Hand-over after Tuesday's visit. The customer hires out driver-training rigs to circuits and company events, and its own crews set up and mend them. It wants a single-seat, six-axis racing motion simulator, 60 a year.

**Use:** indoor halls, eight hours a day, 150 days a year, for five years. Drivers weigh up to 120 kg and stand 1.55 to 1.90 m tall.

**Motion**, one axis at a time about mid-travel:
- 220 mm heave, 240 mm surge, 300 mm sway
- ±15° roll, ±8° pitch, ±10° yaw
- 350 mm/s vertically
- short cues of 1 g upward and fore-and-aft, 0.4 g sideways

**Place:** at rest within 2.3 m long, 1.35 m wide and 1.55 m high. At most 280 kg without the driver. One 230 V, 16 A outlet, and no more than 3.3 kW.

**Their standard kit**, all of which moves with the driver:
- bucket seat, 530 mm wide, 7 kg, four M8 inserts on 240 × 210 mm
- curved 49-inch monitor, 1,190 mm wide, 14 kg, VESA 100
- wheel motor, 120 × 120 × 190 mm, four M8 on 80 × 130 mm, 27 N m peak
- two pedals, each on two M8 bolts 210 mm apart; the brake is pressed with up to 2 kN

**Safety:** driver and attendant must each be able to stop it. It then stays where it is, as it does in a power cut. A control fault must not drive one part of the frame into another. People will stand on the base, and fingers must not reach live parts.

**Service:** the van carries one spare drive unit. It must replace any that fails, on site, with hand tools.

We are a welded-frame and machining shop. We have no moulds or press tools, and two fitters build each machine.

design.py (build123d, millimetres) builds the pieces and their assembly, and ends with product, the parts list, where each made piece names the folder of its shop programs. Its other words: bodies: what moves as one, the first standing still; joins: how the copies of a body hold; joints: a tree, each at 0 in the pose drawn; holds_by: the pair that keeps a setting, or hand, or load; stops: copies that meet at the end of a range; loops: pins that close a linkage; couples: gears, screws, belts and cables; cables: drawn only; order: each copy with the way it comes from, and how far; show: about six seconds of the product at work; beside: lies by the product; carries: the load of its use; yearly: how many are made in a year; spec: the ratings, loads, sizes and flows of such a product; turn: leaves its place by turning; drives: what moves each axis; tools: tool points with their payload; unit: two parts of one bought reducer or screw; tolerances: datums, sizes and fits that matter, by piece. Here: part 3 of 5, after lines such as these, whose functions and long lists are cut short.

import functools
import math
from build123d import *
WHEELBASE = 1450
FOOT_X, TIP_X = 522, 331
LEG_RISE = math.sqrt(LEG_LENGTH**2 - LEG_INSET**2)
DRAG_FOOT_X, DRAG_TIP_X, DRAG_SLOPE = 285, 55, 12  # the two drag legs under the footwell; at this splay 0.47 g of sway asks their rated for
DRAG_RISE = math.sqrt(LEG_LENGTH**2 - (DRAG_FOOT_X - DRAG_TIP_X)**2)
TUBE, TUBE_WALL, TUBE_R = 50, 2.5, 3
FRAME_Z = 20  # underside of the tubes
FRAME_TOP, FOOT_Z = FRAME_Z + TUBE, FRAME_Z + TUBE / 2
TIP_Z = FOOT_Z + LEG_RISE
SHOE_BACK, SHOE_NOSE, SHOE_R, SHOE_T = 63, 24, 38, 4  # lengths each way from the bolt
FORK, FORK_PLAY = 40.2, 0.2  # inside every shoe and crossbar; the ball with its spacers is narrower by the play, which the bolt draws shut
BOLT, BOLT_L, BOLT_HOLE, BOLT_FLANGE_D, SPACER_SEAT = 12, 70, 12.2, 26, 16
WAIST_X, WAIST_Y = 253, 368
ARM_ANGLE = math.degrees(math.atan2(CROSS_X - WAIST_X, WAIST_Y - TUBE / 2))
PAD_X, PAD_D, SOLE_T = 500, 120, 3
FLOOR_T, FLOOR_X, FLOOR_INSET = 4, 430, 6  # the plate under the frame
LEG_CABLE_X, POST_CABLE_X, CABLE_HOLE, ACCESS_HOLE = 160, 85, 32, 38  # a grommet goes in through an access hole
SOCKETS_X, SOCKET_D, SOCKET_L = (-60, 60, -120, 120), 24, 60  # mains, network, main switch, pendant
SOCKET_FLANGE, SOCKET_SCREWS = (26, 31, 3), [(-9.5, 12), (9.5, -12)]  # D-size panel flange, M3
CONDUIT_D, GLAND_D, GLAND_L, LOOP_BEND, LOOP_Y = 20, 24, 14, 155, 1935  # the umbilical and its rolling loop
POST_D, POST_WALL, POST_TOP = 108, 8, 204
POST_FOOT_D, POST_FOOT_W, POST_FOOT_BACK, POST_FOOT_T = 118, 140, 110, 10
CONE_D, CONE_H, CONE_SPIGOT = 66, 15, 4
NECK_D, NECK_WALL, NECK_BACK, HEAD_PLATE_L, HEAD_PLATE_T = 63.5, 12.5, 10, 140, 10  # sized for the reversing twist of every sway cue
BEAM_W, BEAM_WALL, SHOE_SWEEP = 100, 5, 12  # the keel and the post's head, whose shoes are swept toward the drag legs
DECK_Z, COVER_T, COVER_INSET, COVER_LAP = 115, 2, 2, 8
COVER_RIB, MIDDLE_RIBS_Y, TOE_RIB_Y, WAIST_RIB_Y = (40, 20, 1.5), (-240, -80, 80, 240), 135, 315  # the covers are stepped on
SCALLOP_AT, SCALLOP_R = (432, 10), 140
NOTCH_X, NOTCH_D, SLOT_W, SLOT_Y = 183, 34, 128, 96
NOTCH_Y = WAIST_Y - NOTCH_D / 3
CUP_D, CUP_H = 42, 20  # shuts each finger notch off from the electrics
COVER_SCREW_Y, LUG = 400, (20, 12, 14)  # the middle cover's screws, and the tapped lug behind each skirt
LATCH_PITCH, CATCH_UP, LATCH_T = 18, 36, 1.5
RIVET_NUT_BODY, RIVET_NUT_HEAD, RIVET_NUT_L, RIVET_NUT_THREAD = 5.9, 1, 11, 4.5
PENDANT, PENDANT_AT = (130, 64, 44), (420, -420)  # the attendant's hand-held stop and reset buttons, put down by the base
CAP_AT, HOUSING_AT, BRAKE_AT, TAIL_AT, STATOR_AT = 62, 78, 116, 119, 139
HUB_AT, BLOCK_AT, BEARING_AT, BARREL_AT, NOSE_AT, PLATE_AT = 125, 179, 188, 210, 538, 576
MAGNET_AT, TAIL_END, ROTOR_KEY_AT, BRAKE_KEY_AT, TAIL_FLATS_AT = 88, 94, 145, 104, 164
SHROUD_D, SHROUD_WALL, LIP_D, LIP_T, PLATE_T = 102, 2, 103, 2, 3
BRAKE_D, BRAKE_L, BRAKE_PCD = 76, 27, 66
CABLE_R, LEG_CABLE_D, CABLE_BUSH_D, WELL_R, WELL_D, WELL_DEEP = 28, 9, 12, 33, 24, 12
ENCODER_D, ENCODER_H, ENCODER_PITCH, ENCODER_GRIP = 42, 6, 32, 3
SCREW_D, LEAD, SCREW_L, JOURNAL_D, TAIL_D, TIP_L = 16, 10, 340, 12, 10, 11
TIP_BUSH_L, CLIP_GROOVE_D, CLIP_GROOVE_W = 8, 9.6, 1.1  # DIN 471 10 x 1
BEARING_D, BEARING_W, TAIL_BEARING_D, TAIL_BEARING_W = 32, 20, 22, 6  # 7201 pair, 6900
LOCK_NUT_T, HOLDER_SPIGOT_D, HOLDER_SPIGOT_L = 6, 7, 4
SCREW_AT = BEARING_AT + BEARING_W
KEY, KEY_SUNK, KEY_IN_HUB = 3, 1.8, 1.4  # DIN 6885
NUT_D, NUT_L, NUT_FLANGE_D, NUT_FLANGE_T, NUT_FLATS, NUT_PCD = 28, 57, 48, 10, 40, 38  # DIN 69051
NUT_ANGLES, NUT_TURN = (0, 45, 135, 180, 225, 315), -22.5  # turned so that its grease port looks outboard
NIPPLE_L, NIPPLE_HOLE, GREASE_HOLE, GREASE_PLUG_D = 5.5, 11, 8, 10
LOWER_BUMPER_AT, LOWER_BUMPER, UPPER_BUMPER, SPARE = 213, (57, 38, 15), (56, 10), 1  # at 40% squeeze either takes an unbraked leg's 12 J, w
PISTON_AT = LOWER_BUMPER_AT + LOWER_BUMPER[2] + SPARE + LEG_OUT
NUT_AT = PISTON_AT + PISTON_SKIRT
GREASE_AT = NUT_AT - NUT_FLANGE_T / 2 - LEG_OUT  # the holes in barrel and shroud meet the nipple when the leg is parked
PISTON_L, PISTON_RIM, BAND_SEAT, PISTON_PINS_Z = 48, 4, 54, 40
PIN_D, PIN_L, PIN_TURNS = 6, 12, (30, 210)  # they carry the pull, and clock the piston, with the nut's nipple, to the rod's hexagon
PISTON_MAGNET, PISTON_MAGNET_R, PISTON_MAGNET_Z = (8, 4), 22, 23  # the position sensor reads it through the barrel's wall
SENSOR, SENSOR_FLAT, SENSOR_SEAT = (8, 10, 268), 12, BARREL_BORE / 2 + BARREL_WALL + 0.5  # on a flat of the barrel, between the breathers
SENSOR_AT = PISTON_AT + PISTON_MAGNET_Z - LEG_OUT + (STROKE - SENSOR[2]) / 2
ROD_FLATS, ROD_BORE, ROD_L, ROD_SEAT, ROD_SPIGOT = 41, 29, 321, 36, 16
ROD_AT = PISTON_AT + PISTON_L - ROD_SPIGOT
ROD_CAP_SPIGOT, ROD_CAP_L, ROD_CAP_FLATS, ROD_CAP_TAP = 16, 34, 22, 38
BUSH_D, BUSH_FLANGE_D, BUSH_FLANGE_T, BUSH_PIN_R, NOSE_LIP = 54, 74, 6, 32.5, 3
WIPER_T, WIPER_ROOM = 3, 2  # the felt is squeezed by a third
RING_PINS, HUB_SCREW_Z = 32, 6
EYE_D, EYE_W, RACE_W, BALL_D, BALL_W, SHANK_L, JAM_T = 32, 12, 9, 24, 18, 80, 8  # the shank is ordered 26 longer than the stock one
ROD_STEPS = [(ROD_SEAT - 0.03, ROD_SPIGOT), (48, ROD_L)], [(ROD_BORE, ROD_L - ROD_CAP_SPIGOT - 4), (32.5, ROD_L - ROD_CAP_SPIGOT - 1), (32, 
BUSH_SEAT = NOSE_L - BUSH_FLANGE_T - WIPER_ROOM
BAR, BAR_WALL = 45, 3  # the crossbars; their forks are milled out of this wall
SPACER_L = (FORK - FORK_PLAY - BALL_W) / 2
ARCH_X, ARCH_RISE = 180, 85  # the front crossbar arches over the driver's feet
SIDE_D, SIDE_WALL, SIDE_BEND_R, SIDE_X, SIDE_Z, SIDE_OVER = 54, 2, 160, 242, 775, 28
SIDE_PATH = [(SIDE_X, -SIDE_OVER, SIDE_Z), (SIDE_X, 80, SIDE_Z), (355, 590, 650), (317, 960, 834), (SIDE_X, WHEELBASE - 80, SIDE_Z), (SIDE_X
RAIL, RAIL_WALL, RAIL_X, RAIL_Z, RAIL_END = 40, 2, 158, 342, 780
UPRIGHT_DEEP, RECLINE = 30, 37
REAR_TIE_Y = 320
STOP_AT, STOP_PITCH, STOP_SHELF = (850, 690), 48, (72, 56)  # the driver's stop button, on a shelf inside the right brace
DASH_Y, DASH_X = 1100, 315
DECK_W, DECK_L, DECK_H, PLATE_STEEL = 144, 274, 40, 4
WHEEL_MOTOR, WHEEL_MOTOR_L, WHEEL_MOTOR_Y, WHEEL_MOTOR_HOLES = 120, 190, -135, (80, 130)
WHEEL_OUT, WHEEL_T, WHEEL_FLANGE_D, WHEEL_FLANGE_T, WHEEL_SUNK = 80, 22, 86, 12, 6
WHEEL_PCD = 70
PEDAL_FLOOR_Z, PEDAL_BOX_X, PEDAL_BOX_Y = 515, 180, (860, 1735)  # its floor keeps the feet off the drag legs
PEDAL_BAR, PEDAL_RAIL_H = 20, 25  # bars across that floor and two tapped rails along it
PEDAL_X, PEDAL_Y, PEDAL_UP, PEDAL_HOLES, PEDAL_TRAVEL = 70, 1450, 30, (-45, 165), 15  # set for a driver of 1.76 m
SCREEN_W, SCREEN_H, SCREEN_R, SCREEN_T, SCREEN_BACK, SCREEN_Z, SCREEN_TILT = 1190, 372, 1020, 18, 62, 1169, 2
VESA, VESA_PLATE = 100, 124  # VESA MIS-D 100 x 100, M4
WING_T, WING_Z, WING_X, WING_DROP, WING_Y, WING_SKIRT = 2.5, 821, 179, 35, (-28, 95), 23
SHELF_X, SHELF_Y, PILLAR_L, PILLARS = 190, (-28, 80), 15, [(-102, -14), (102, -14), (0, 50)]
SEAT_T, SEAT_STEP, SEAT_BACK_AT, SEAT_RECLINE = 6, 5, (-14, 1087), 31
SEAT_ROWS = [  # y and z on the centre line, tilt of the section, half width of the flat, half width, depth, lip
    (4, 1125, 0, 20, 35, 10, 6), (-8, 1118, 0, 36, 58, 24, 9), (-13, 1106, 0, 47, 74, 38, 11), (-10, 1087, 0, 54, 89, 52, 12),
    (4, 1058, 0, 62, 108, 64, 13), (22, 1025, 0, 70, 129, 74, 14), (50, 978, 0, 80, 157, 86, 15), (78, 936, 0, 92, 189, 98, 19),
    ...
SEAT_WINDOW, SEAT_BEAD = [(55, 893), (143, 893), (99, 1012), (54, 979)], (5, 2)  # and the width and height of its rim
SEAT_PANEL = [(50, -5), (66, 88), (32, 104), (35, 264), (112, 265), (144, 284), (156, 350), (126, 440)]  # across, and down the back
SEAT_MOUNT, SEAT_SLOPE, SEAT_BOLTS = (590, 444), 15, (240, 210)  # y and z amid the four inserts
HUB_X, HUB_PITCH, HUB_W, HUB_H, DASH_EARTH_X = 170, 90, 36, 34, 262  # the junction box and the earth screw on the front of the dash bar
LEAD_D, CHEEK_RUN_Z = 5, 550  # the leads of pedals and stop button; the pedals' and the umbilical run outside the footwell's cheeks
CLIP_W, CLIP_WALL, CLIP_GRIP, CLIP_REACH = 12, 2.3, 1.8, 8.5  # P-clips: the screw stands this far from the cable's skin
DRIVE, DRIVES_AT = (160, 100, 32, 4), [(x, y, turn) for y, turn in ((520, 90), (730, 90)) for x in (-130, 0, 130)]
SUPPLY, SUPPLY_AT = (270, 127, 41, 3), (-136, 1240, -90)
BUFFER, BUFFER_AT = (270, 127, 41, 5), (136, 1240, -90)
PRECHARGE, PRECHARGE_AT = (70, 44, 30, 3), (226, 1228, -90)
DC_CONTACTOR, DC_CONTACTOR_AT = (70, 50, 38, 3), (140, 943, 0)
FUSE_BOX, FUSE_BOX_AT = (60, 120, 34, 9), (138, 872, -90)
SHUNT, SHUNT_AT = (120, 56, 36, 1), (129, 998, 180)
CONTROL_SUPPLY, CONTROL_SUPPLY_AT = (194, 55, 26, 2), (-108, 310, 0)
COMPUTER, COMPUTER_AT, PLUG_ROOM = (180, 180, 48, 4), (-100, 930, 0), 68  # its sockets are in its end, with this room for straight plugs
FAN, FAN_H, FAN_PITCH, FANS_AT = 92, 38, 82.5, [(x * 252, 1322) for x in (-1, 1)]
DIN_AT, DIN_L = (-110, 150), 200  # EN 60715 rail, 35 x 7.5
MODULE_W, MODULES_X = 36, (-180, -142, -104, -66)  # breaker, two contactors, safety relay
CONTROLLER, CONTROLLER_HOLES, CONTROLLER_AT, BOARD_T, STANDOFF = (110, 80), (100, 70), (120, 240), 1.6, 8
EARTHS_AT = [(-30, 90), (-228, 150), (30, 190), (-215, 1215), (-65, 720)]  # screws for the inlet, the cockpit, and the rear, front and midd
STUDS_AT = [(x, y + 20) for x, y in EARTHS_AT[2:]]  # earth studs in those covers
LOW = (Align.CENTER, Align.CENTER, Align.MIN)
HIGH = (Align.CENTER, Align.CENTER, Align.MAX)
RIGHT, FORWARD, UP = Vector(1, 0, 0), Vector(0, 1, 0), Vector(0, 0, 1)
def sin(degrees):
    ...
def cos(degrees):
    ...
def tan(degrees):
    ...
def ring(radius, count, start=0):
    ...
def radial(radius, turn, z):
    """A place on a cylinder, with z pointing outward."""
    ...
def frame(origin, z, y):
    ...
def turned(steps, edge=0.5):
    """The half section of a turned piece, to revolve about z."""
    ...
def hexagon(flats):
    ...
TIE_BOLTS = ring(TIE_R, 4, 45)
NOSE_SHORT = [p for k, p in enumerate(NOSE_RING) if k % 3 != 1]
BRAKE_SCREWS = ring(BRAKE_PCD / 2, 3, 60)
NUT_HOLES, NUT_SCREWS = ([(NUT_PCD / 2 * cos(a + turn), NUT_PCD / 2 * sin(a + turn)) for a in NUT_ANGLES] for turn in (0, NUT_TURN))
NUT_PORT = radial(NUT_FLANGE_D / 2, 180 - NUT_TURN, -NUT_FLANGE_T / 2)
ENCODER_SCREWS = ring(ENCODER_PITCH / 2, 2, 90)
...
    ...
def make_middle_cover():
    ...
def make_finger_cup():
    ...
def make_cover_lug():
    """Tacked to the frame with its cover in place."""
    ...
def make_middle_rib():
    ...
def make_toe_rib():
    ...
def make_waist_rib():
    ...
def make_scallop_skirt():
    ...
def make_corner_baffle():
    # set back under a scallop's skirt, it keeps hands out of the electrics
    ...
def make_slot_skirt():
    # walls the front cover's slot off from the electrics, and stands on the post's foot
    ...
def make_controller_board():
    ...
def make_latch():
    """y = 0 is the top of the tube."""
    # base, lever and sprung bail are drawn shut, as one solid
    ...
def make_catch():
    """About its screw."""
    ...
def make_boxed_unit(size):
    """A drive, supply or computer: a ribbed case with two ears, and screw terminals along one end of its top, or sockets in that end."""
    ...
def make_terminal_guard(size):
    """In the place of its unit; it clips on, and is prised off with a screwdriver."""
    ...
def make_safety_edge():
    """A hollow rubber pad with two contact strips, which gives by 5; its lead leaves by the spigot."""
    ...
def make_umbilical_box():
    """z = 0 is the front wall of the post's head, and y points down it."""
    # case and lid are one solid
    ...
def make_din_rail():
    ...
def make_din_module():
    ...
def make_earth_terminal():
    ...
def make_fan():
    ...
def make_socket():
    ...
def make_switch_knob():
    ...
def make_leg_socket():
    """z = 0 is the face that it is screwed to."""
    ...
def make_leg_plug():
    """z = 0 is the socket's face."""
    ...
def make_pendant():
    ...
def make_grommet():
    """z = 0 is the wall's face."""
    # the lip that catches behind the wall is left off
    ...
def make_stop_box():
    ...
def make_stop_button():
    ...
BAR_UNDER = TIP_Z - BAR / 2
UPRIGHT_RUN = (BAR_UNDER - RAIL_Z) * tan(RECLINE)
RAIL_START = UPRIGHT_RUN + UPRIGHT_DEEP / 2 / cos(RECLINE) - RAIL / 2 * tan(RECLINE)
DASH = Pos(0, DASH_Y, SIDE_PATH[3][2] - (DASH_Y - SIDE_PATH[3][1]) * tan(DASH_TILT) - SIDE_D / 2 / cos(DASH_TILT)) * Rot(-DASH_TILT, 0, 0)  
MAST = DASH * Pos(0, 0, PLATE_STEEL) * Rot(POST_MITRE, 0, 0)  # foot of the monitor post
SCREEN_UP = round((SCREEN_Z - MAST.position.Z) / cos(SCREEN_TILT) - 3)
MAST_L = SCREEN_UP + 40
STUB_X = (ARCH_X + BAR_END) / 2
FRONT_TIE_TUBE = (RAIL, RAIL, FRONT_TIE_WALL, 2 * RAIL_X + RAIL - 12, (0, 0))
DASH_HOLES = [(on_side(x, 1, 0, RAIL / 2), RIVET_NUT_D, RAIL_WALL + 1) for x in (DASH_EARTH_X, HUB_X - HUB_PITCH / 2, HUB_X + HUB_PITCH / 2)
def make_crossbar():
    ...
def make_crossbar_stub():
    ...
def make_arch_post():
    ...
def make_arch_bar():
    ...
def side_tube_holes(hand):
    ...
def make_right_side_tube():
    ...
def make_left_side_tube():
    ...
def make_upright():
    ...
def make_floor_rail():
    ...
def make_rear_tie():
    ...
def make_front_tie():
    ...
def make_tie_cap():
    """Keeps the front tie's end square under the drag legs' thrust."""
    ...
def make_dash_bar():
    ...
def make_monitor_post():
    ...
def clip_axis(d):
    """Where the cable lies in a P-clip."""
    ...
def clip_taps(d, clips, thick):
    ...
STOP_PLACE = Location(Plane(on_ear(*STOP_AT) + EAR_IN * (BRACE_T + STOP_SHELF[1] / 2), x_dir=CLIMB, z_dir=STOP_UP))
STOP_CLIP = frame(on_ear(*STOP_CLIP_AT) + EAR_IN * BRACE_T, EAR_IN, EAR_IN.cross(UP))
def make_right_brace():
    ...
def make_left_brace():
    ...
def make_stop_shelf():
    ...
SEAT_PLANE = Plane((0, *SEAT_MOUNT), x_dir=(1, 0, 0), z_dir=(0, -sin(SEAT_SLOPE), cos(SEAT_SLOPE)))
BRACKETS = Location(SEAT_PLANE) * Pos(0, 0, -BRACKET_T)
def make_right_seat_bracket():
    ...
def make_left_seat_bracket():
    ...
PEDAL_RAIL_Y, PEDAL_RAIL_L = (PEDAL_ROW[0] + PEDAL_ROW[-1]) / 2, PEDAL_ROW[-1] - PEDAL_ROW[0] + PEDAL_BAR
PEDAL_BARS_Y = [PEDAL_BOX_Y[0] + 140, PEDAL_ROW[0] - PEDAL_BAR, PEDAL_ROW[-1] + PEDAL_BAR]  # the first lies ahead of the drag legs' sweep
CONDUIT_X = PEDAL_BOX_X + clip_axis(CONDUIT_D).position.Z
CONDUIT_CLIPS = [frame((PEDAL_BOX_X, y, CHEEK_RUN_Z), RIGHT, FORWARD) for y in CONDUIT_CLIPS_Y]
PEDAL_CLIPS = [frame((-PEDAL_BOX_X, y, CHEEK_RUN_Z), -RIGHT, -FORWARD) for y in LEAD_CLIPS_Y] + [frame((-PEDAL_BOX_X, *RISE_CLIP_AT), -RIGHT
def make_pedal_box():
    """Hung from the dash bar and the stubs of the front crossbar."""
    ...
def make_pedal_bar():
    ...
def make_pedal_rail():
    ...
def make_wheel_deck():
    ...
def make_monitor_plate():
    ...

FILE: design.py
# ---- Bought parts of the cockpit
def seat_section(y, z, tilt, flat, half, depth, lip):
    """One cut across the shell: a flat, two wings and their rolled lips."""
    thick = min(SEAT_T, depth / 3)
    knee, root, edge = Vector(flat, 0), Vector(half - lip, depth - lip / 3), Vector(half, depth)
    wing, rim = (root - knee).normalized(), (edge - root).normalized()
    normals = [Vector(-v.Y, v.X) for v in (Vector(1, 0), wing, rim)]
    mitre = lambda m, n: (m + n) * (thick / (1 + m.dot(n)))
    corner = min(0.45 * flat, 0.5 * (root - knee).length, 45)
    sides = []
    for shift, points, radii in ((0, (knee, root, edge), (corner, lip / 4)),
                                 (thick, (knee + mitre(*normals[:2]), root + mitre(*normals[1:]), edge + normals[2] * thick), (max(corner - thick, 1), lip / 4 + thick))):
        run, edges = [Vector(0, shift), *points], []
        start = run[0]
        for before, at, after, radius in zip(run, run[1:], run[2:], radii):
            u, v = (at - before).normalized(), (after - at).normalized()
            cut = radius * tan(u.get_angle(v) / 2)
            edges += [Edge.make_line(start, at - u * cut), Edge.make_tangent_arc(at - u * cut, u, at + v * cut)]
            start = at + v * cut
        edges.append(Edge.make_line(start, run[-1]))
        across = edges[0] @ 1
        sides.append([e.mirror(Plane.YZ) for e in edges[:0:-1]] + [Edge.make_line((-across.X, shift), across)] + edges[1:])
    end = Edge.make_line(edge, edge + normals[2] * thick)
    return seat_frame(y, z, tilt) * Wire([*sides[0], end, *sides[1][::-1], end.mirror(Plane.YZ)])


def seat_frame(y, z, tilt):
    return Plane((0, y, z), x_dir=(1, 0, 0), z_dir=(0, -sin(tilt), cos(tilt)))


def seat_outline(corners, radius):
    with BuildSketch(Plane.XZ.offset(50)) as outline:
        Polygon(*corners, align=None)
        fillet(outline.vertices(), radius)
    return outline.sketch


def make_seat():
    shell = Solid.make_loft([seat_section(*row) for row in SEAT_ROWS])
    back = Plane((0, *SEAT_BACK_AT), x_dir=(1, 0, 0), z_dir=(0, cos(SEAT_RECLINE), sin(SEAT_RECLINE)))
    with BuildPart() as spine:  # the moulded step down the back, with its draft
        for ahead in (-12, 100):
            with BuildSketch(Pos(0, ahead, 0) * back.location) as panel:
                Polygon(*SEAT_PANEL, *[(-x, y) for x, y in SEAT_PANEL[::-1]], align=None)
                offset(amount=ahead / 2, kind=Kind.INTERSECTION)
                fillet(panel.vertices(), 10)
        loft(ruled=True)
        split(bisect_by=Plane.XY.offset(SEAT_BACK_AT[1] + 12), keep=Keep.BOTTOM)
        add(Pos(0, -SEAT_STEP, 0) * shell, mode=Mode.INTERSECT)
    windows = [seat_outline([(hand * x, z) for x, z in SEAT_WINDOW[::hand]], 6) for hand in (1, -1)]  # harness openings
    rims = [offset(window, SEAT_BEAD[0]) for window in windows]
    with BuildPart() as beads:
        for rim in rims:
            extrude(rim, 400, (0, 1, 0))
        add(Pos(0, -SEAT_BEAD[1], 0) * shell, mode=Mode.INTERSECT)
    with BuildPart() as seat:
        add([shell, spine.part])
        add(beads.part)
        for window in windows:
            extrude(window, 400, (0, 1, 0), mode=Mode.SUBTRACT)
        for rows in (SEAT_ROWS[9:14], SEAT_ROWS[17:22]):  # back and seat cushions
            with BuildSketch(*[seat_frame(*row[:3]) for row in rows]):
                with Locations((0, SEAT_T + 8)):
                    RectangleRounded(200, 22, 9)
            loft(ruled=True)
        with Locations(SEAT_PLANE), GridLocations(*SEAT_BOLTS, 2, 2):
            Cylinder(13, 17, align=LOW)
            Cylinder(4, 14, align=LOW, mode=Mode.SUBTRACT)
    return seat.part


def make_monitor():
    """The origin is the middle of the VESA face; the screen looks toward -y."""
    centre, sweep_angle = -SCREEN_BACK - SCREEN_R, math.degrees(math.asin(SCREEN_W / 2 / (SCREEN_R + SCREEN_T)))
    with BuildPart() as monitor:
        for front, back, half, high, mode in ((0, SCREEN_T, sweep_angle, SCREEN_H, Mode.ADD), (-2, 1, sweep_angle - 0.4, SCREEN_H - 14, Mode.SUBTRACT),
                                              (SCREEN_T - 1, SCREEN_BACK - 16, sweep_angle / 2.6, SCREEN_H - 130, Mode.ADD)):
            with BuildSketch(Plane((0, centre, 0), x_dir=(sin(half), cos(half), 0), z_dir=(cos(half), -sin(half), 0))):
                with Locations((SCREEN_R + (front + back) / 2, 0)):
                    RectangleRounded(back - front, high, min((back - front) / 3, 6))
            revolve(axis=Axis((0, centre, 0), (0, 0, 1)), revolution_arc=2 * half, mode=mode)
        with BuildSketch(Plane.XZ):
            Circle(VESA - 15)
        extrude(amount=24)
        with Locations(Plane.XZ), GridLocations(VESA, VESA, 2, 2):
            Cylinder(2, 10, align=LOW, mode=Mode.SUBTRACT)
    return monitor.part


def make_wheel_motor():
    """Its shaft comes out along +z; y is up."""
    with BuildPart() as motor:
        with BuildSketch():
            RectangleRounded(WHEEL_MOTOR, WHEEL_MOTOR, 12)
            with GridLocations(WHEEL_MOTOR, 14, 2, 6):
                Rectangle(12, 7, mode=Mode.SUBTRACT)
        extrude(amount=-WHEEL_MOTOR_L)
        Hole(45, WHEEL_MOTOR_L - 20)
        Cylinder(50, 10, align=HIGH)
        Hole(15.05, 10)
        with Locations(Plane((0, -WHEEL_MOTOR / 2, -WHEEL_MOTOR_L / 2), x_dir=(1, 0, 0), z_dir=(0, 1, 0))), GridLocations(*WHEEL_MOTOR_HOLES, 2, 2):
            Cylinder(4, 15, align=LOW, mode=Mode.SUBTRACT)
    return motor.part


WHEEL_FLANGE_AT = WHEEL_OUT - WHEEL_T - WHEEL_FLANGE_T
WHEEL_SCREWS = ring(WHEEL_PCD / 2, 6)


def make_wheel_shaft():
    with BuildPart() as shaft:
        with Locations((0, 0, -11)):
            Cylinder(44.5, WHEEL_MOTOR_L - 50, align=HIGH)
        with Locations((0, 0, WHEEL_FLANGE_AT)):
            Cylinder(15, WHEEL_MOTOR_L + WHEEL_FLANGE_AT - 20.2, align=HIGH)
            Cylinder(WHEEL_FLANGE_D / 2, WHEEL_FLANGE_T, align=LOW)
        chamfer(shaft.edges().sort_by(Axis.Z)[-1], 1)
        Hole(10)
        with Locations(*[(x, y, WHEEL_FLANGE_AT) for x, y in WHEEL_SCREWS]):
            Cylinder(2.5, WHEEL_FLANGE_T, align=LOW, mode=Mode.SUBTRACT)
    return shaft.part


def make_steering_wheel():
    """A formula wheel; z = 0 is its face."""
    half = [(0, -72), (62, -66), (82, -40), (112, -40), (122, 44), (108, 58), (74, 66), (56, 78), (0, 78)]
    with BuildPart() as wheel:
        with BuildSketch() as plate:
            Polygon(*half[1:-1], *[(-x, y) for x, y in half[-2:0:-1]], align=None)
            fillet(plate.vertices(), 10)
            with Locations((-94, 14), (94, 14)):  # thumb holes
                RectangleRounded(32, 40, 12, mode=Mode.SUBTRACT)
        extrude(amount=-WHEEL_T)
        with Locations(*WHEEL_SCREWS):
            CounterBoreHole(2.75, 4.75, WHEEL_SUNK, WHEEL_T)
        for side in (-1, 1):
            for x, y, w in ((112, -70, 22), (117, -48, 30), (119, -16, 30), (121, 20, 22), (117, 44, 22)):  # grip
                with BuildSketch(Plane((side * x, y, -11), z_dir=(0, 1, 0), x_dir=(1, 0, 0))):
                    Ellipse(w / 2, 19)
            loft()
            with Locations((side * 94, 8, -36)):  # shift paddle
                Box(8, 84, 3)
            with Locations((side * 73, -24, -36)):
                Box(50, 16, 3)
            with Locations((side * 58, -24, -WHEEL_T)):
                Box(20, 20, 16, align=HIGH)
            with Locations(*[(side * x, y, 0) for x, y in ((64, 50), (88, 48), (64, 26), (62, 2), (60, -24))]):
                Cylinder(6, 4, align=LOW)  # buttons
        with Locations((0, 55, 0)):
            Box(96, 36, 2, mode=Mode.SUBTRACT)  # display
        with Locations((0, -52, 0)), GridLocations(34, 0, 3, 1):
            Cylinder(9, 12, align=LOW)  # dials
    return wheel.part


def make_pedal_base():
    """About the pivot, which runs along x."""
    with BuildPart() as base:
        with Locations((0, sum(PEDAL_HOLES) / 2, -PEDAL_UP)):
            Box(64, PEDAL_HOLES[1] - PEDAL_HOLES[0] + 30, 5, align=LOW)
        with BuildSketch(Plane.YZ.offset(16), Plane.YZ.offset(-21)) as cheek:
            Polygon((-28, -PEDAL_UP), (150, -PEDAL_UP), (150, 76), (112, 76), (30, 22), (-8, 48), (-28, 48), align=None)
        extrude(amount=5)
        Cylinder(5, 40, rotation=(0, 90, 0))
        with Locations((0, -15, 38)):  # rest stop
            Cylinder(5, 40, rotation=(0, 90, 0))
        with Locations((0, 135, 60)):
            Box(36, 24, 28)
        with Locations(Rot(-PEDAL_TRAVEL, 0, 0) * Pos(0, 10, 90) * Rot(-90, 0, 0)):  # spring stack with its sensor, and end stop
            Cylinder(13, 108, align=LOW)
        with Locations(*[(0, y, -PEDAL_UP + 5) for y in PEDAL_HOLES]):
            Hole(4.5, 5)
    return base.part


def make_pedal_arm():
    with BuildPart() as arm:
        with BuildSketch(Plane.YZ):
            with Locations((0, 85)):
                SlotCenterToCenter(170, 20, rotation=90)
            Circle(5.05, mode=Mode.SUBTRACT)
        extrude(amount=15.8, both=True)
        with Locations((0, 0, 28)):
            Box(20, 30, 30, align=LOW, mode=Mode.SUBTRACT)
        with BuildSketch(Plane.XZ.offset(9)):
            with Locations((0, 140)):
                RectangleRounded(76, 104, 16)
        extrude(amount=5)
    return arm.part


HUB_GLAND = Pos(CONDUIT_X - HUB_X, -HUB_W / 2, -HUB_H / 2) * Rot(90, 0, 0)


def make_junction_box():
    with BuildPart() as hub:
        Box(HUB_PITCH + 12, HUB_W, HUB_H, align=HIGH)
        fillet(hub.edges().filter_by(Axis.Z), 4)
        with Locations(Plane.XY.offset(-HUB_H).rotated((180, 0, 0))), GridLocations(HUB_PITCH, 0, 2, 1):
            CounterBoreHole(2.25, 4, HUB_H - 3, HUB_H)
        with Locations(HUB_GLAND):
            Cylinder(GLAND_D / 2, GLAND_L, align=LOW)
    return hub.part


def make_p_clip(d):
    """Its legs lie on z = 0, the cable runs along y, and the screw is at +x."""
    # band and rubber liner are one solid
    screw_x = d / 2 + CLIP_REACH
    with BuildPart() as clip:
        with BuildSketch() as legs:
            Rectangle(screw_x + CLIP_W / 2, CLIP_W, align=(Align.MIN, Align.CENTER))
            fillet(legs.vertices().group_by(Axis.X)[-1], 0.4 * CLIP_W)
            with Locations((screw_x, 0)):
                Circle(2.65, mode=Mode.SUBTRACT)
        extrude(amount=CLIP_GRIP)
        with Locations(clip_axis(d) * Rot(90, 0, 0)):
            Cylinder(d / 2 + CLIP_WALL, CLIP_W)
            Hole(d / 2)
    return clip.part


def make_cable_tie():
    """Drawn tight round the monitor post and the two cables on its right."""
    half = RAIL / 2
    with BuildPart() as tie:
        with BuildSketch() as bundle:
            Polygon((-half, -half), (half, -half), (half + 7, -7), (half + 7, 7), (half, half), (-half, half), align=None)
            fillet(bundle.vertices(), TUBE_R)
        extrude(offset(bundle.sketch, 1.3, mode=Mode.PRIVATE), 2.4, both=True)
        with Locations((-half, 0)):  # the head
            Box(5.6, 8, 7.9, align=(Align.MAX, Align.CENTER, Align.CENTER))
        extrude(bundle.sketch, 4, both=True, mode=Mode.SUBTRACT)
    return tie.part


def make_plug():
    with BuildPart() as plug:
        for inset, amount in ((0, 4), (RAIL_WALL, -14)):
            with BuildSketch():
                RectangleRounded(RAIL - 2 * inset, RAIL - 2 * inset, TUBE_R - inset)
            extrude(amount=amount)
        chamfer(plug.edges().group_by(Axis.Z)[-1], 1)
        Cylinder(RAIL / 2 - 4, 20, align=HIGH, mode=Mode.SUBTRACT)
    return plug.part


# ---- Fasteners
HEADS = {"cap": {3: (5.5, 3), 4: (7, 4), 5: (8.5, 5), 8: (13, 8)}, "button": {4: (7.6, 2.2), 5: (9.5, 2.75), 8: (14, 4.4)}}


@functools.cache
def make_screw(kind, d, length):
    across, high = HEADS[kind][d]
    crown = [(across, high - 0.1 * d), (across - 0.2 * d, high)] if kind == "cap" else [(across, 0.15 * high), (0.8 * across, 0.65 * high), (0.45 * across, high)]
    with BuildPart() as screw:
        with BuildSketch(Plane.XZ):
            Polygon(*[(x / 2, z) for x, z in [(0, -length), (0.78 * d, -length), (d, 0.11 * d - length), (d, 0), (across, 0), *crown, (0, high)]], align=None)
        revolve(axis=Axis.Z)
        with BuildSketch(Plane.XY.offset(high)):
            Polygon(*hexagon(0.75 * d if kind == "cap" else 0.6 * d), align=None)
        extrude(amount=-0.55 * high, mode=Mode.SUBTRACT)
    return screw.part


def make_set_screw(length):
    with BuildPart() as screw:
        Cylinder(2, length, align=HIGH)
        chamfer(screw.edges().sort_by(Axis.Z)[0], 0.45)
        with BuildSketch():
            Polygon(*hexagon(2), align=None)
        extrude(amount=-2.3, mode=Mode.SUBTRACT)
    return screw.part


def make_tie_rod():
    with BuildPart() as rod:
        Cylinder(2.5, TIE_L, align=HIGH)
        chamfer(rod.edges().sort_by(Axis.Z)[0], 0.6)
    return rod.part


def make_hexagon(flats, high, bore=0, collar=0):
    """A nut or standoff on z = 0."""
    with BuildPart() as nut:
        revolve(turned(([(flats / cos(30), high), *([(0.9 * flats, high + collar)] if collar else [])], [(bore, high + collar)] if bore else []), 0.06 * flats), Axis.Z)
        with BuildSketch():
            Polygon(*hexagon(flats - 0.01), align=None)
        extrude(amount=high + collar, mode=Mode.INTERSECT)
    return nut.part


def make_joint_bolt():
    with BuildPart() as bolt:
        with Locations((0, 0, -BOLT_L)):
            add(make_sleeve(BOLT, 0, BOLT_L + 1, 0.6))
        add(make_sleeve(BOLT_FLANGE_D, 0, 2.5))
        with Locations((0, 0, 2)):
            add(make_hexagon(18, 7.5))
    return bolt.part


def make_joint_nut():
    with BuildPart() as nut:
        add(make_sleeve(BOLT_FLANGE_D, BOLT, 2.5))
        with Locations((0, 0, 1.5)):
            add(make_hexagon(18, 10.5, BOLT, 4))
    return nut.part


def make_blind_rivet():
    """As set through a latch and a tube's wall."""
    back = -LATCH_T - TUBE_WALL
    with BuildPart() as rivet:
        with BuildSketch(Plane.XZ):
            Polygon((0, back - 4), (2.1, back - 4), (2.9, back - 1.4), (2.9, back), (2, back), (2, 0), (4.2, 0), (4.2, 0.6), (2.6, 1.4), (1.2, 1.7), (1.2, 0.5), (0, 0.5), align=None)
        revolve(axis=Axis.Z)
    return rivet.part


def make_rivet_nut():
    # drawn as sold, before its neck is folded behind the wall
    with BuildPart() as nut:
        Cylinder(4.5, RIVET_NUT_HEAD, align=LOW)
        Cylinder(RIVET_NUT_BODY / 2, RIVET_NUT_L - RIVET_NUT_HEAD, align=HIGH)
        chamfer(nut.faces().sort_by(Axis.Z)[0].edges(), 0.4)
        with Locations((0, 0, (RIVET_NUT_HEAD - RIVET_NUT_L) / 2 - 0.3)), PolarLocations(RIVET_NUT_BODY / 2, 24):  # straight knurl
            Box(0.3, 0.06 * RIVET_NUT_BODY, RIVET_NUT_L - RIVET_NUT_HEAD - 0.6, mode=Mode.SUBTRACT)
        Hole(2)
        with Locations((0, 0, RIVET_NUT_HEAD)):
            Hole(2.35, RIVET_NUT_L - RIVET_NUT_THREAD)
    return nut.part


def make_clinch_stud():
    """z = 0 is the sheet's outer face."""
    with BuildPart() as stud:
        Cylinder(2, 10, align=LOW)
        chamfer(stud.edges().sort_by(Axis.Z)[-1], 0.45)
    return stud.part


def make_male_standoff():
    with BuildPart() as standoff:
        add(make_hexagon(5.5, STANDOFF))
        Cylinder(1.5, 6, align=HIGH)
        with Locations((0, 0, STANDOFF)):
            Hole(1.5, 6)
    return standoff.part


# ================================================================ Places
PAIRS = [*[(Vector(0, y, FOOT_Z), UP * LEG_RISE, FORWARD, FOOT_X, TIP_X) for y in (0, WHEELBASE)], (DRAG_FOOT, DRAG_WAY * DRAG_RISE, DRAG_UP, DRAG_FOOT_X, DRAG_TIP_X)]
FEET = [middle + Vector(side * x, 0, 0) for middle, rise, bolt, x, tip_x in PAIRS for side in (-1, 1)]
TIPS = [middle + Vector(side * tip_x, 0, 0) + rise for middle, rise, bolt, x, tip_x in PAIRS for side in (-1, 1)]
ALONG = [(tip - foot).normalized() for foot, tip in zip(FEET, TIPS)]
FOOT_BOLTS = [bolt * -side for middle, rise, bolt, x, tip_x in PAIRS for side in (-1, 1)]
TIP_BOLTS = FOOT_BOLTS[:4] + [UP.cross(ALONG[k]).normalized() * side for k, side in ((4, 1), (5, -1))]
LEGS = [frame(foot, along, bolt) for foot, along, bolt in zip(FEET, ALONG, FOOT_BOLTS)]  # +x points inboard
EYES = [frame(foot, -along, bolt) for foot, along, bolt in zip(FEET, ALONG, FOOT_BOLTS)] + [frame(tip, along, bolt) for tip, along, bolt in zip(TIPS, ALONG, TIP_BOLTS)]
BOLT_HEADS = [-FORWARD] * 4 + [DRAG_UP] * 2 + [-FORWARD] * 4 + [Vector(b) * math.copysign(1, b.X * tip.X) for b, tip in zip(TIP_BOLTS[4:], TIPS[4:])]
JOINTS = [Location(Plane(centre, z_dir=way)) for centre, way in zip(FEET + TIPS, BOLT_HEADS)]  # z toward the bolt's head
IN_SHOES, IN_BARS = JOINTS[:6] + JOINTS[10:], JOINTS[6:10]
SHOE_UPS = [UP] * 4 + [DRAG_WAY * cos(SHOE_SWEEP) - Vector(side * sin(SHOE_SWEEP), 0, 0) for side in (-1, 1)]
SHOES = [frame(foot, up, -bolt) for foot, up, bolt in zip(FEET, SHOE_UPS, FOOT_BOLTS)] + [
    Location(Plane(tip, x_dir=Vector(-along.X, -along.Y, 0), z_dir=UP)) for tip, along in zip(TIPS[4:], ALONG[4:])]
FLIP = Pos(0, 0, FOOT_Z) * Rot(0, 180, 0) * Pos(0, 0, -FOOT_Z)  # from the right of the base to its left
ARM = Pos(ARM_START + ARM_ALONG * ARM_L / 2 + UP * FOOT_Z) * Rot(0, 0, ARM_ANGLE - 90)
LATCHES = [end * place for end in ENDS for place in END_LATCHES] + SIDE_LATCHES
SKIRT = Pos(*SCALLOP_AT, FRAME_TOP + SKIRT_H / 2) * Rot(0, 0, (SKIRT_FROM + SKIRT_TO - SKIRT_ARC) / 2)
SKIRTS = [end * side * SKIRT for end in ENDS for side in (Pos(), Pos(0, 0, 2 * FRAME_TOP + SKIRT_H) * Rot(0, 180, 0))]
BAFFLES = [end * side * Pos(*SCALLOP_AT, FOOT_Z) * Rot(0, 0, (BAFFLE_FROM + BAFFLE_TO - BAFFLE_ARC) / 2) for end in ENDS for side in (Pos(), FLIP)]
UNDER_DECK = Pos(0, 0, DECK_Z - COVER_RIB[1] / 2)
PADS = [Pos(x * PAD_X, y, 0) for y in (0, WHEELBASE) for x in (-1, 1)]
FOOT_SCREWS = [pad * Pos(0, 0, FRAME_Z + SHOE_T) for pad in PADS]
EDGES = [end * Pos(side * EDGE_X, 0, FRAME_TOP) for end, side in CORNERS]
COVER_SCREWS = [end * place for end in ENDS for place in END_SCREWS] + SIDE_SCREWS
CUPS = [Pos(NOTCH_X, y, DECK_Z - COVER_T - CUP_H) for y in (NOTCH_Y, WHEELBASE - NOTCH_Y)]
PENDANT_BUTTONS = [Pos(*PENDANT_AT, PENDANT[2] + 10) * Pos(x * PENDANT[0] / 4, 0, 0) for x in (1, -1)]
MONITOR = MAST * Pos(0, -RAIL / 2 - PLATE_STEEL, SCREEN_UP)
COLUMN = DASH * Pos(0, WHEEL_MOTOR_Y - WHEEL_MOTOR_L / 2, PLATE_STEEL + WHEEL_MOTOR / 2) * Rot(90, 0, 0)
PEDALS = [Pos(x * PEDAL_X, PEDAL_Y, PEDAL_FLOOR_Z + PLATE_STEEL + PEDAL_UP) for x in (-1, 1)]
SHELF_Z = WING_Z - 2 * WING_T - PILLAR_L
JUNCTION = DASH * Pos(HUB_X, RAIL / 2 + RIVET_NUT_HEAD, -RAIL / 2) * Rot(90, 0, 0)
LEAD_CLIPS = PEDAL_CLIPS + [STOP_CLIP]
CLIP_SCREWS = [place * Pos(0, 0, CLIP_GRIP) for place, d, depth in clip_taps(CONDUIT_D, CONDUIT_CLIPS, 0) + clip_taps(LEAD_D, LEAD_CLIPS, 0)]
DOWN = Rot(180, 0, 0)
HEAD = frame(HEAD_AT, DRAG_UP, -DRAG_WAY)
HEAD_FRONT = HEAD * on_side(0, 1, 0, BEAM_W / 2)
LEG_SOCKETS = [tab * TAB_FACE for tab in TABS] + [HEAD * face for face in HEAD_SOCKETS]
LEG_PLUGS = [socket * Pos(0, 0, SOCKET_FLANGE[2]) for socket in LEG_SOCKETS]
SOCKETS = [Pos(x, SOCKET_L - TUBE / 2, FOOT_Z) * Rot(90, 0, 0) for x in SOCKETS_X]

GROMMETS = [end * Pos(0, 0, FOOT_Z) * on_side(side * x, 1) for end, x in ((Pos(), LEG_CABLE_X), (HALF_TURN, LEG_CABLE_X), (HALF_TURN, POST_CABLE_X)) for side in (-1, 1)] + [
    Pos(0, WHEELBASE, FRAME_TOP - TUBE_WALL) * DOWN, HEAD * Pos(0, -NECK_BACK, BEAM_WALL - TUBE / 2), *[HEAD * place for place in HEAD_GROMMETS]]
STUDS = [Pos(x, y, z) * DOWN * Rot(0, 0, -90) for (x, y), z in zip(STUDS_AT, (DECK_Z, DECK_Z, DECK_Z + COVER_T))]
DASH_NUTS = [DASH * Pos(0, 0, -RAIL / 2) * place for place, d, depth in DASH_HOLES]
EARTHS = [*[Pos(x, y, FRAME_Z) * Rot(0, 0, -90) for x, y in EARTHS_AT], *[stud * Pos(0, 0, COVER_T) for stud in STUDS], DASH_NUTS[0] * Pos(0, 0, RIVET_NUT_HEAD) * Rot(0, 0, 180)]
SQUARE_PLUGS = [Pos(x * RAIL_X, RAIL_END, RAIL_Z + RAIL / 2) * Rot(-90, 0, 0) for x in (-1, 1)] + [
    DASH * Pos(x * DASH_X, 0, -RAIL / 2) * Rot(0, 90 * x, 0) for x in (-1, 1)] + [MAST * Pos(0, 0, MAST_L)]
TIE_CAPS = [FRONT_TIE * Pos(x * FRONT_TIE_TUBE[3] / 2, 0, 0) * Rot(0, 90 * x, 0) for x in (-1, 1)]
TUBE_CAPS = [Pos(x * SIDE_X, SIDE_PATH[end][1], SIDE_Z) * Rot(turn, 0, 0) for x in (-1, 1) for end, turn in ((0, 90), (-1, -90))]
RIVET_NUTS = [  # and what each screw passes through: the wing's feet, the cockpit's earth terminal, the junction box
    *[(place, WING_T) for hand in (-1, 1) for place, d, depth in side_tube_holes(hand)], *zip(DASH_NUTS, (1.6, 3, 3))]


def at(level, spots=((0, 0),), turn=Pos()):
    """Places in all six legs."""
    return [leg * Pos(x, y, level) * turn for leg in LEGS for x, y in spots]


def beside_balls(joints):
    return [joint * turn * Pos(0, 0, FORK / 2 - SPACER_L) for joint in joints for turn in (Pos(), DOWN)]


def on_floor(x, y, turn=0, up=0):
    return Pos(x, y, FRAME_Z + up) * Rot(0, 0, turn)


def copies(piece, places):
    return [place * piece for place in places]


if __name__ == "__main__":
    m4x6, m4x8, m4x10, m8x16 = (make_screw("button", *size) for size in ((4, 6), (4, 8), (4, 10), (8, 16)))
    m4_nut, module, panel_socket, joint_bolt = make_hexagon(7, 3.2, 4, 1.8), make_din_module(), make_socket(), make_joint_bolt()
    keys = Pos(TAIL_D / 2 - KEY_SUNK, 0, 0) * Rot(0, 90, 0)
    assembly = Compound(children=[
        Pos(0, 0, FOOT_Z) * make_rear_cross_tube(),  # Rear cross tube-1
        HALF_TURN * Pos(0, 0, FOOT_Z) * make_front_cross_tube(),  # Front cross tube-1
        *copies(make_base_arm(), [end * side * ARM for end in ENDS for side in (FLIP, Pos())]),  # Base arm
        *copies(make_spine_rail(), [end * Pos(TUBE / 2 - WAIST_X, WHEELBASE / 2, FOOT_Z) * Rot(0, 0, 90) for end in ENDS]),  # Spine rail
        *copies(make_base_tie(), [end * Pos(0, WAIST_Y + TUBE / 2, FOOT_Z) for end in ENDS]),  # Base tie
        Pos(0, WHEELBASE - TUBE / 2 - KEEL_L / 2, FOOT_Z) * Rot(0, 0, 90) * make_keel(),  # Keel-1
        Pos(0, 0, FRAME_Z - FLOOR_T) * make_floor_plate(),  # Floor plate-1
        *copies(make_corner_baffle(), BAFFLES),  # Corner baffle
        *copies(make_shoe(), SHOES),  # Shoe
        Pos(0, WHEELBASE, FRAME_TOP) * make_post_foot(),  # Post foot-1
        Pos(0, WHEELBASE, FRAME_TOP + POST_FOOT_T) * make_post(),  # Post-1
        Pos(0, WHEELBASE, POST_TOP - CONE_SPIGOT) * make_post_cone(),  # Post cone-1
        Pos(0, WHEELBASE, POST_TOP + CONE_H) * make_post_neck(),  # Post neck-1
        HEAD * Pos(0, 0, -TUBE / 2 - HEAD_PLATE_T) * make_head_plate(),  # Head plate-1
        HEAD * make_post_head(),  # Post head-1
        *copies(make_head_cap(), [shoe * Pos(-SHOE_BACK, 0, -TUBE - 0.5) * Rot(0, 90, 0) for shoe in SHOES[4:6]]),  # Head cap
        HEAD * Pos(0, -NECK_BACK, TUBE / 2) * make_hole_plug(ACCESS_HOLE, ACCESS_HOLE + 4, BEAM_WALL),  # Access plug-1
        *copies(make_foot_pad(), [pad * Pos(0, 0, SOLE_T) for pad in PADS]),  # Foot pad
        *copies(make_foot_sole(), PADS),  # Foot sole
        *copies(make_screw("button", 8, 20), FOOT_SCREWS),  # Foot screw, thread lock
        *copies(make_socket_bracket(), TABS),  # Socket bracket
        *copies(make_leg_socket(), LEG_SOCKETS),  # Leg socket
        *copies(make_screw("cap", 3, 8), [plug * Pos(x, y, 0) for plug in LEG_PLUGS for x, y in SOCKET_SCREWS]),  # Socket screw, nylon patch
        *copies(make_leg_plug(), LEG_PLUGS),  # Leg plug
        *copies(make_safety_edge(), EDGES),  # Safety edge
        HEAD_FRONT * make_umbilical_box(),  # Umbilical box-1
        *copies(m4x8, [HEAD * place * Pos(0, 0, 3) for place in FEED_SCREWS]),  # Box screw, nylon patch
        *copies(make_cover_lug(), [place * Pos(0, 0, -COVER_T - LUG[1] / 2) * Rot(90, 0, 0) for place in COVER_SCREWS]),  # Cover lug
        *copies(m4x10, COVER_SCREWS),  # Cover screw, nylon patch
        *copies(make_finger_cup(), CUPS),  # Finger cup
        Pos(0, 0, DECK_Z - COVER_T) * make_rear_cover(),  # Rear cover-1
        HALF_TURN * Pos(0, 0, DECK_Z - COVER_T) * make_front_cover(),  # Front cover-1
        Pos(0, WHEELBASE / 2, DECK_Z) * make_middle_cover(),  # Middle cover-1
        *copies(make_scallop_skirt(), SKIRTS),  # Scallop skirt
        HALF_TURN * Pos(0, SLOT_Y + COVER_T, DECK_Z - COVER_T - SLOT_SKIRT_H / 2) * Rot(90, 0, 0) * make_slot_skirt(),  # Slot skirt-1
        *copies(make_middle_rib(), [UNDER_DECK * Pos(0, WHEELBASE / 2 + y, 0) for y in MIDDLE_RIBS_Y]),  # Middle rib
        *copies(make_toe_rib(), [end * UNDER_DECK * Pos(0, TOE_RIB_Y, -COVER_T) for end in ENDS]),  # Toe rib
        *copies(make_waist_rib(), [end * UNDER_DECK * Pos(0, WAIST_RIB_Y, -COVER_T) for end in ENDS]),  # Waist rib
        *copies(make_latch(), LATCHES),  # Latch
        *copies(make_catch(), [place * CATCH for place in LATCHES]),  # Catch
        *copies(make_blind_rivet(), [place * Pos(0, way * LATCH_PITCH / 2 - TUBE / 2, LATCH_T) for place in LATCHES for way in (-1, 1)]),  # Latch rivet
        *copies(m4x10, [place * CATCH * Pos(0, 0, LATCH_T) for place in LATCHES]),  # Catch screw
        *copies(m4_nut, [place * CATCH * DOWN * Pos(0, 0, COVER_T) for place in LATCHES]),  # Catch nut
        *copies(make_boxed_unit(DRIVE), [on_floor(*place) for place in DRIVES_AT]),  # Servo drive
        on_floor(*SUPPLY_AT) * make_boxed_unit(SUPPLY),  # Motor supply-1
        on_floor(*BUFFER_AT) * make_boxed_unit(BUFFER),  # Buffer-1
        on_floor(*DC_CONTACTOR_AT) * make_boxed_unit(DC_CONTACTOR),  # DC contactor-1
        on_floor(*FUSE_BOX_AT) * make_boxed_unit(FUSE_BOX),  # Fuse box-1
        on_floor(*CONTROL_SUPPLY_AT) * make_boxed_unit(CONTROL_SUPPLY),  # Control supply-1
        on_floor(*COMPUTER_AT) * make_boxed_unit(COMPUTER),  # Computer-1
        on_floor(*SHUNT_AT) * make_boxed_unit(SHUNT),  # Braking shunt-1
        on_floor(*PRECHARGE_AT) * make_boxed_unit(PRECHARGE),  # Precharge unit-1
        on_floor(*SUPPLY_AT) * make_terminal_guard(SUPPLY),  # Motor supply guard-1
        on_floor(*BUFFER_AT) * make_terminal_guard(BUFFER),  # Buffer guard-1
        on_floor(*DC_CONTACTOR_AT) * make_terminal_guard(DC_CONTACTOR),  # DC contactor guard-1
        on_floor(*CONTROL_SUPPLY_AT) * make_terminal_guard(CONTROL_SUPPLY),  # Control supply guard-1
        on_floor(*PRECHARGE_AT) * make_terminal_guard(PRECHARGE),  # Precharge unit guard-1
        *copies(m4x6, [on_floor(x, y, up=2) for x, y in UNIT_SCREWS] + [on_floor(x, y, up=1) for x, y in DIN_SCREWS]),  # Floor screw, thread lock
        *copies(make_earth_terminal(), EARTHS),  # Earth terminal
        *copies(m4x6, [place * Pos(0, 0, 1.6) for place in EARTHS[:5]]),  # Earth screw, locking patch
        *copies(make_clinch_stud(), STUDS),  # Earth stud
        *copies(m4_nut, [place * Pos(0, 0, 1.6) for place in EARTHS[5:8]]),  # Earth nut
        *copies(make_rivet_nut(), [place for place, grip in RIVET_NUTS]),  # Rivet nut
        *copies(make_screw("button", 4, 16), [place * Pos(0, 0, RIVET_NUT_HEAD + grip) for place, grip in RIVET_NUTS]),  # Frame screw, nylon patch
        on_floor(*DIN_AT) * make_din_rail(),  # DIN rail-1
        on_floor(MODULES_X[0], DIN_AT[1]) * module,  # Breaker-1
        *copies(module, [on_floor(x, DIN_AT[1]) for x in MODULES_X[1:3]]),  # Contactor
        on_floor(MODULES_X[3], DIN_AT[1]) * module,  # Safety relay-1
        *copies(make_fan(), [on_floor(*place) for place in FANS_AT]),  # Fan
        *copies(make_screw("cap", 4, 45), [on_floor(x, y, up=FAN_H) for x, y in FAN_SCREWS]),  # Fan screw, nylon patch
        on_floor(*CONTROLLER_AT, up=STANDOFF) * make_controller_board(),  # Controller board-1
        *copies(make_male_standoff(), [on_floor(x, y) for x, y in CONTROLLER_SCREWS]),  # Controller standoff
        *copies(make_screw("cap", 3, 6), [on_floor(x, y, up=STANDOFF + BOARD_T) for x, y in CONTROLLER_SCREWS]),  # Controller screw, nylon patch
        SOCKETS[0] * panel_socket,  # Mains inlet-1
        SOCKETS[1] * panel_socket,  # Network socket-1
        SOCKETS[2] * panel_socket,  # Main switch-1
        SOCKETS[2] * Pos(0, 0, SOCKET_L + 4) * make_switch_knob(),  # Main switch knob-1
        SOCKETS[3] * panel_socket,  # Pendant socket-1
        *copies(make_hexagon(30, 5, SOCKET_D), [place * Pos(0, 0, SOCKET_L - TUBE - 5) for place in SOCKETS]),  # Socket nut
        *copies(make_grommet(), GROMMETS),  # Grommet
        Pos(*PENDANT_AT) * make_pendant(),  # Pendant-1
        PENDANT_BUTTONS[0] * make_stop_button(),  # Pendant stop button-1
        PENDANT_BUTTONS[1] * make_sleeve(22, 0, 3),  # Reset button-1
        STOP_PLACE * Pos(0, 0, -PLATE_STEEL) * make_stop_shelf(),  # Stop shelf-1
        STOP_PLACE * make_stop_box(),  # Emergency stop box-1
        STOP_PLACE * Pos(0, 0, 54) * make_stop_button(),  # Emergency stop button-1
        *copies(m4x8, [STOP_PLACE * Pos(way * STOP_PITCH / 2, 0, 3) for way in (-1, 1)]),  # Stop screw, nylon patch
        *copies(make_end_cap(), at(CAP_AT)),  # End cap
        *copies(make_cable_bush(), at(CAP_AT - 2, [(CABLE_R, 0)])),  # Cable bush
        *copies(make_encoder(), at(CAP_AT + CAP_L)),  # Encoder
        *copies(make_screw("cap", 3, 10), at(CAP_AT + CAP_L + ENCODER_GRIP, ENCODER_SCREWS)),  # Encoder screw, nylon patch
        *copies(make_sleeve(6, 0, 2.5, 0.2), at(MAGNET_AT)),  # Encoder magnet
        *copies(make_magnet_holder(), at(MAGNET_AT)),  # Magnet holder
        *copies(make_motor_housing(), at(HOUSING_AT)),  # Motor housing
        *copies(make_brake(), at(BRAKE_AT)),  # Brake
        *copies(make_brake_disc(), at(BRAKE_AT)),  # Brake disc
        *copies(make_screw("cap", 4, 35), at(BRAKE_AT - BRAKE_L, BRAKE_SCREWS, DOWN)),  # Brake screw, thread lock
        *copies(make_key(10), at(BRAKE_KEY_AT, turn=keys)),  # Brake key
        *copies(make_sleeve(TAIL_BEARING_D, 14, TAIL_BEARING_W), at(TAIL_AT)),  # Tail bearing outer
        *copies(make_sleeve(13.8, TAIL_D, TAIL_BEARING_W), at(TAIL_AT)),  # Tail bearing inner
        *copies(make_stator(), at(STATOR_AT)),  # Stator
        *copies(make_windings(), at(STATOR_AT)),  # Windings
        *copies(make_rotor(), at(STATOR_AT - 2)),  # Rotor
        *copies(make_rotor_hub(), at(HUB_AT)),  # Rotor hub
        *copies(make_key(16), at(ROTOR_KEY_AT, turn=keys)),  # Rotor key
        *copies(make_set_screw(6), at(HUB_AT, turn=radial(TAIL_D / 2 + 6, 90, HUB_SCREW_Z))),  # Hub set screw, thread lock
        *copies(make_lock_nut(), at(BEARING_AT - LOCK_NUT_T)),  # Bearing lock nut
        *copies(make_bearing_ring(), at(BLOCK_AT)),  # Bearing ring
        *copies(make_sleeve(BEARING_D, 21.1, BEARING_W), at(BEARING_AT)),  # Thrust bearing outer
        *copies(make_sleeve(21, JOURNAL_D, BEARING_W), at(BEARING_AT)),  # Thrust bearing inner
        *copies(make_bearing_block(), at(BLOCK_AT)),  # Bearing block
        *copies(make_lower_bumper(), at(LOWER_BUMPER_AT)),  # Lower bumper
        *copies(make_tie_rod(), at(BARREL_AT + TIE_ENGAGED, TIE_BOLTS)),  # Tie rod, thread lock
        *copies(make_hexagon(8, 4.7, 5, 1.5), at(CAP_AT, TIE_BOLTS, DOWN)),  # Tie nut
        *copies(make_ball_screw(), at(TAIL_END)),  # Ball screw
        *copies(make_tip_bush(), at(SCREW_AT + SCREW_L)),  # Tip bush
        *copies(make_circlip(), at(SCREW_AT + SCREW_L + TIP_BUSH_L + 0.05)),  # Circlip
        *copies(make_ball_nut(), at(NUT_AT, turn=Rot(0, 0, NUT_TURN))),  # Ball nut
        *copies(make_grease_nipple(), at(NUT_AT, turn=Rot(0, 0, NUT_TURN) * NUT_PORT)),  # Grease nipple
        *copies(make_screw("cap", 5, 20), at(NUT_AT - NUT_FLANGE_T, NUT_SCREWS, DOWN)),  # Nut screw, thread lock
        *copies(make_piston(), at(PISTON_AT)),  # Piston
        *copies(make_sleeve(PIN_D, 0, PIN_L, 0.6), [leg * radial(BAND_SEAT / 2 - 0.3 - PIN_L, turn, PISTON_AT + PISTON_PINS_Z) for leg in LEGS for turn in PIN_TURNS]),  # Piston pin
        *copies(make_set_screw(10), at(PISTON_AT, turn=radial(ROD_STEPS[0][0][0] / 2 + 10, 90, PISTON_PINS_Z))),  # Piston set screw, thread lock
        *copies(make_sleeve(PISTON_MAGNET[0], 0, PISTON_MAGNET[1], 0.2), at(PISTON_AT, turn=radial(PISTON_MAGNET_R, 0, PISTON_MAGNET_Z))),  # Piston magnet
        *copies(make_guide_band(), at(PISTON_AT + PISTON_RIM)),  # Guide band
        *copies(make_upper_bumper(), at(PISTON_AT + PISTON_L)),  # Upper bumper
        *copies(make_thrust_tube(), at(ROD_AT)),  # Thrust tube
        *copies(make_rod_cap(), at(ROD_AT + ROD_L - ROD_CAP_SPIGOT)),  # Rod cap
        *copies(make_guide_barrel(), at(BARREL_AT)),  # Guide barrel
        *copies(make_position_sensor(), at(SENSOR_AT, [(SENSOR_SEAT, 0)])),  # Position sensor
        *copies(make_nose(), at(NOSE_AT)),  # Nose
        *copies(make_rod_bush(), at(NOSE_AT + NOSE_LIP + 1)),  # Rod bush
        *copies(make_sleeve(4, 0, 12, 0.4), at(NOSE_AT + BUSH_SEAT - 7, [(0, BUSH_PIN_R)])),  # Bush pin
        *copies(make_wiper(), at(PLATE_AT - WIPER_T)),  # Wiper
        *copies(make_nose_plate(), at(PLATE_AT)),  # Nose plate
        *copies(make_screw("button", 5, 12), at(PLATE_AT + PLATE_T, NOSE_SHORT)),  # Plate screw, thread lock
        *copies(make_screw("button", 5, 30), at(PLATE_AT + PLATE_T, TIE_BOLTS)),  # Nose screw, thread lock
        *copies(make_shroud(), at(CAP_AT + LIP_T)),  # Shroud
        *copies(make_hole_plug(GREASE_PLUG_D, GREASE_PLUG_D + 3, SHROUD_WALL), at(GREASE_AT, turn=radial(SHROUD_D / 2, 180, 0))),  # Grease plug
        *copies(m4x8, [leg * radial(SHROUD_D / 2, turn, level) for leg in LEGS for turn, level in SHROUD_SCREWS]),  # Shroud screw, thread lock
        *copies(make_hexagon(18, 6, BOLT), at(CAP_AT - 6)),  # Foot jam nut
        *copies(make_hexagon(24, JAM_T, BOLT), at(ROD_AT + ROD_L + ROD_CAP_L)),  # Tip jam nut
        *copies(make_rod_end(), EYES),  # Rod end
        *copies(make_rod_end_ball(), EYES),  # Rod end ball
        *copies(make_shoe_spacer(), beside_balls(IN_SHOES)),  # Shoe spacer
        *copies(make_crossbar_spacer(), beside_balls(IN_BARS)),  # Crossbar spacer
        *copies(joint_bolt, [joint * Pos(0, 0, FORK / 2 + SHOE_T) for joint in IN_SHOES]),  # Shoe bolt
        *copies(joint_bolt, [joint * Pos(0, 0, BAR / 2) for joint in IN_BARS]),  # Crossbar bolt
        *copies(make_joint_nut(), [joint * DOWN * Pos(0, 0, BAR / 2 if joint in IN_BARS else FORK / 2 + SHOE_T) for joint in JOINTS]),  # Joint nut
        Pos(0, 0, TIP_Z) * Rot(90, 0, 0) * make_crossbar(),  # Crossbar-1
        *copies(make_crossbar_stub(), [frame((x * STUB_X, WHEELBASE, TIP_Z), FORWARD * -x, UP) for x in (-1, 1)]),  # Crossbar stub
        *copies(make_arch_post(), [frame((x * ARCH_X, WHEELBASE, TIP_Z + ARCH_RISE / 2), FORWARD * x, (x, 0, 0)) for x in (-1, 1)]),  # Arch post
        Pos(0, WHEELBASE, TIP_Z + ARCH_RISE) * Rot(90, 0, 0) * make_arch_bar(),  # Arch bar-1
        Pos() * make_left_side_tube(),  # Left side tube-1
        Pos() * make_right_side_tube(),  # Right side tube-1
        *copies(make_upright(), [frame((x * RAIL_X, UPRIGHT_RUN / 2, (BAR_UNDER + RAIL_Z) / 2), Vector(1, 0, 0), (0, cos(RECLINE), sin(RECLINE))) for x in (-1, 1)]),  # Upright
        *copies(make_floor_rail(), [frame((x * RAIL_X, (RAIL_START + RAIL_END) / 2, RAIL_Z + RAIL / 2), Vector(1, 0, 0), UP) for x in (-1, 1)]),  # Floor rail
        Pos(0, REAR_TIE_Y, RAIL_Z - RAIL / 2) * Rot(90, 0, 0) * make_rear_tie(),  # Rear tie-1
        FRONT_TIE * make_front_tie(),  # Front tie-1
        *copies(make_tie_cap(), TIE_CAPS),  # Tie cap
        Pos() * make_left_brace(),  # Left brace-1
        Pos() * make_right_brace(),  # Right brace-1
        BRACKETS * make_left_seat_bracket(),  # Left seat bracket-1
        BRACKETS * make_right_seat_bracket(),  # Right seat bracket-1
        DASH * Pos(0, 0, -RAIL / 2) * make_dash_bar(),  # Dash bar-1
        DASH * make_wheel_deck(),  # Wheel deck-1
        MAST * frame((0, 0, MAST_L / 2), Vector(1, 0, 0), -FORWARD) * make_monitor_post(),  # Monitor post-1
        MONITOR * Rot(-90, 0, 0) * make_monitor_plate(),  # Monitor plate-1
        Pos(0, 0, PEDAL_FLOOR_Z) * make_pedal_box(),  # Pedal box-1
        *copies(make_pedal_bar(), [Pos(0, y, PEDAL_FLOOR_Z - PEDAL_BAR / 2) for y in PEDAL_BARS_Y]),  # Pedal bar
        *copies(make_pedal_rail(), [Pos(x * PEDAL_X, PEDAL_RAIL_Y, PEDAL_FLOOR_Z - PEDAL_RAIL_H / 2) * Rot(0, 0, 90) for x in (-1, 1)]),  # Pedal rail
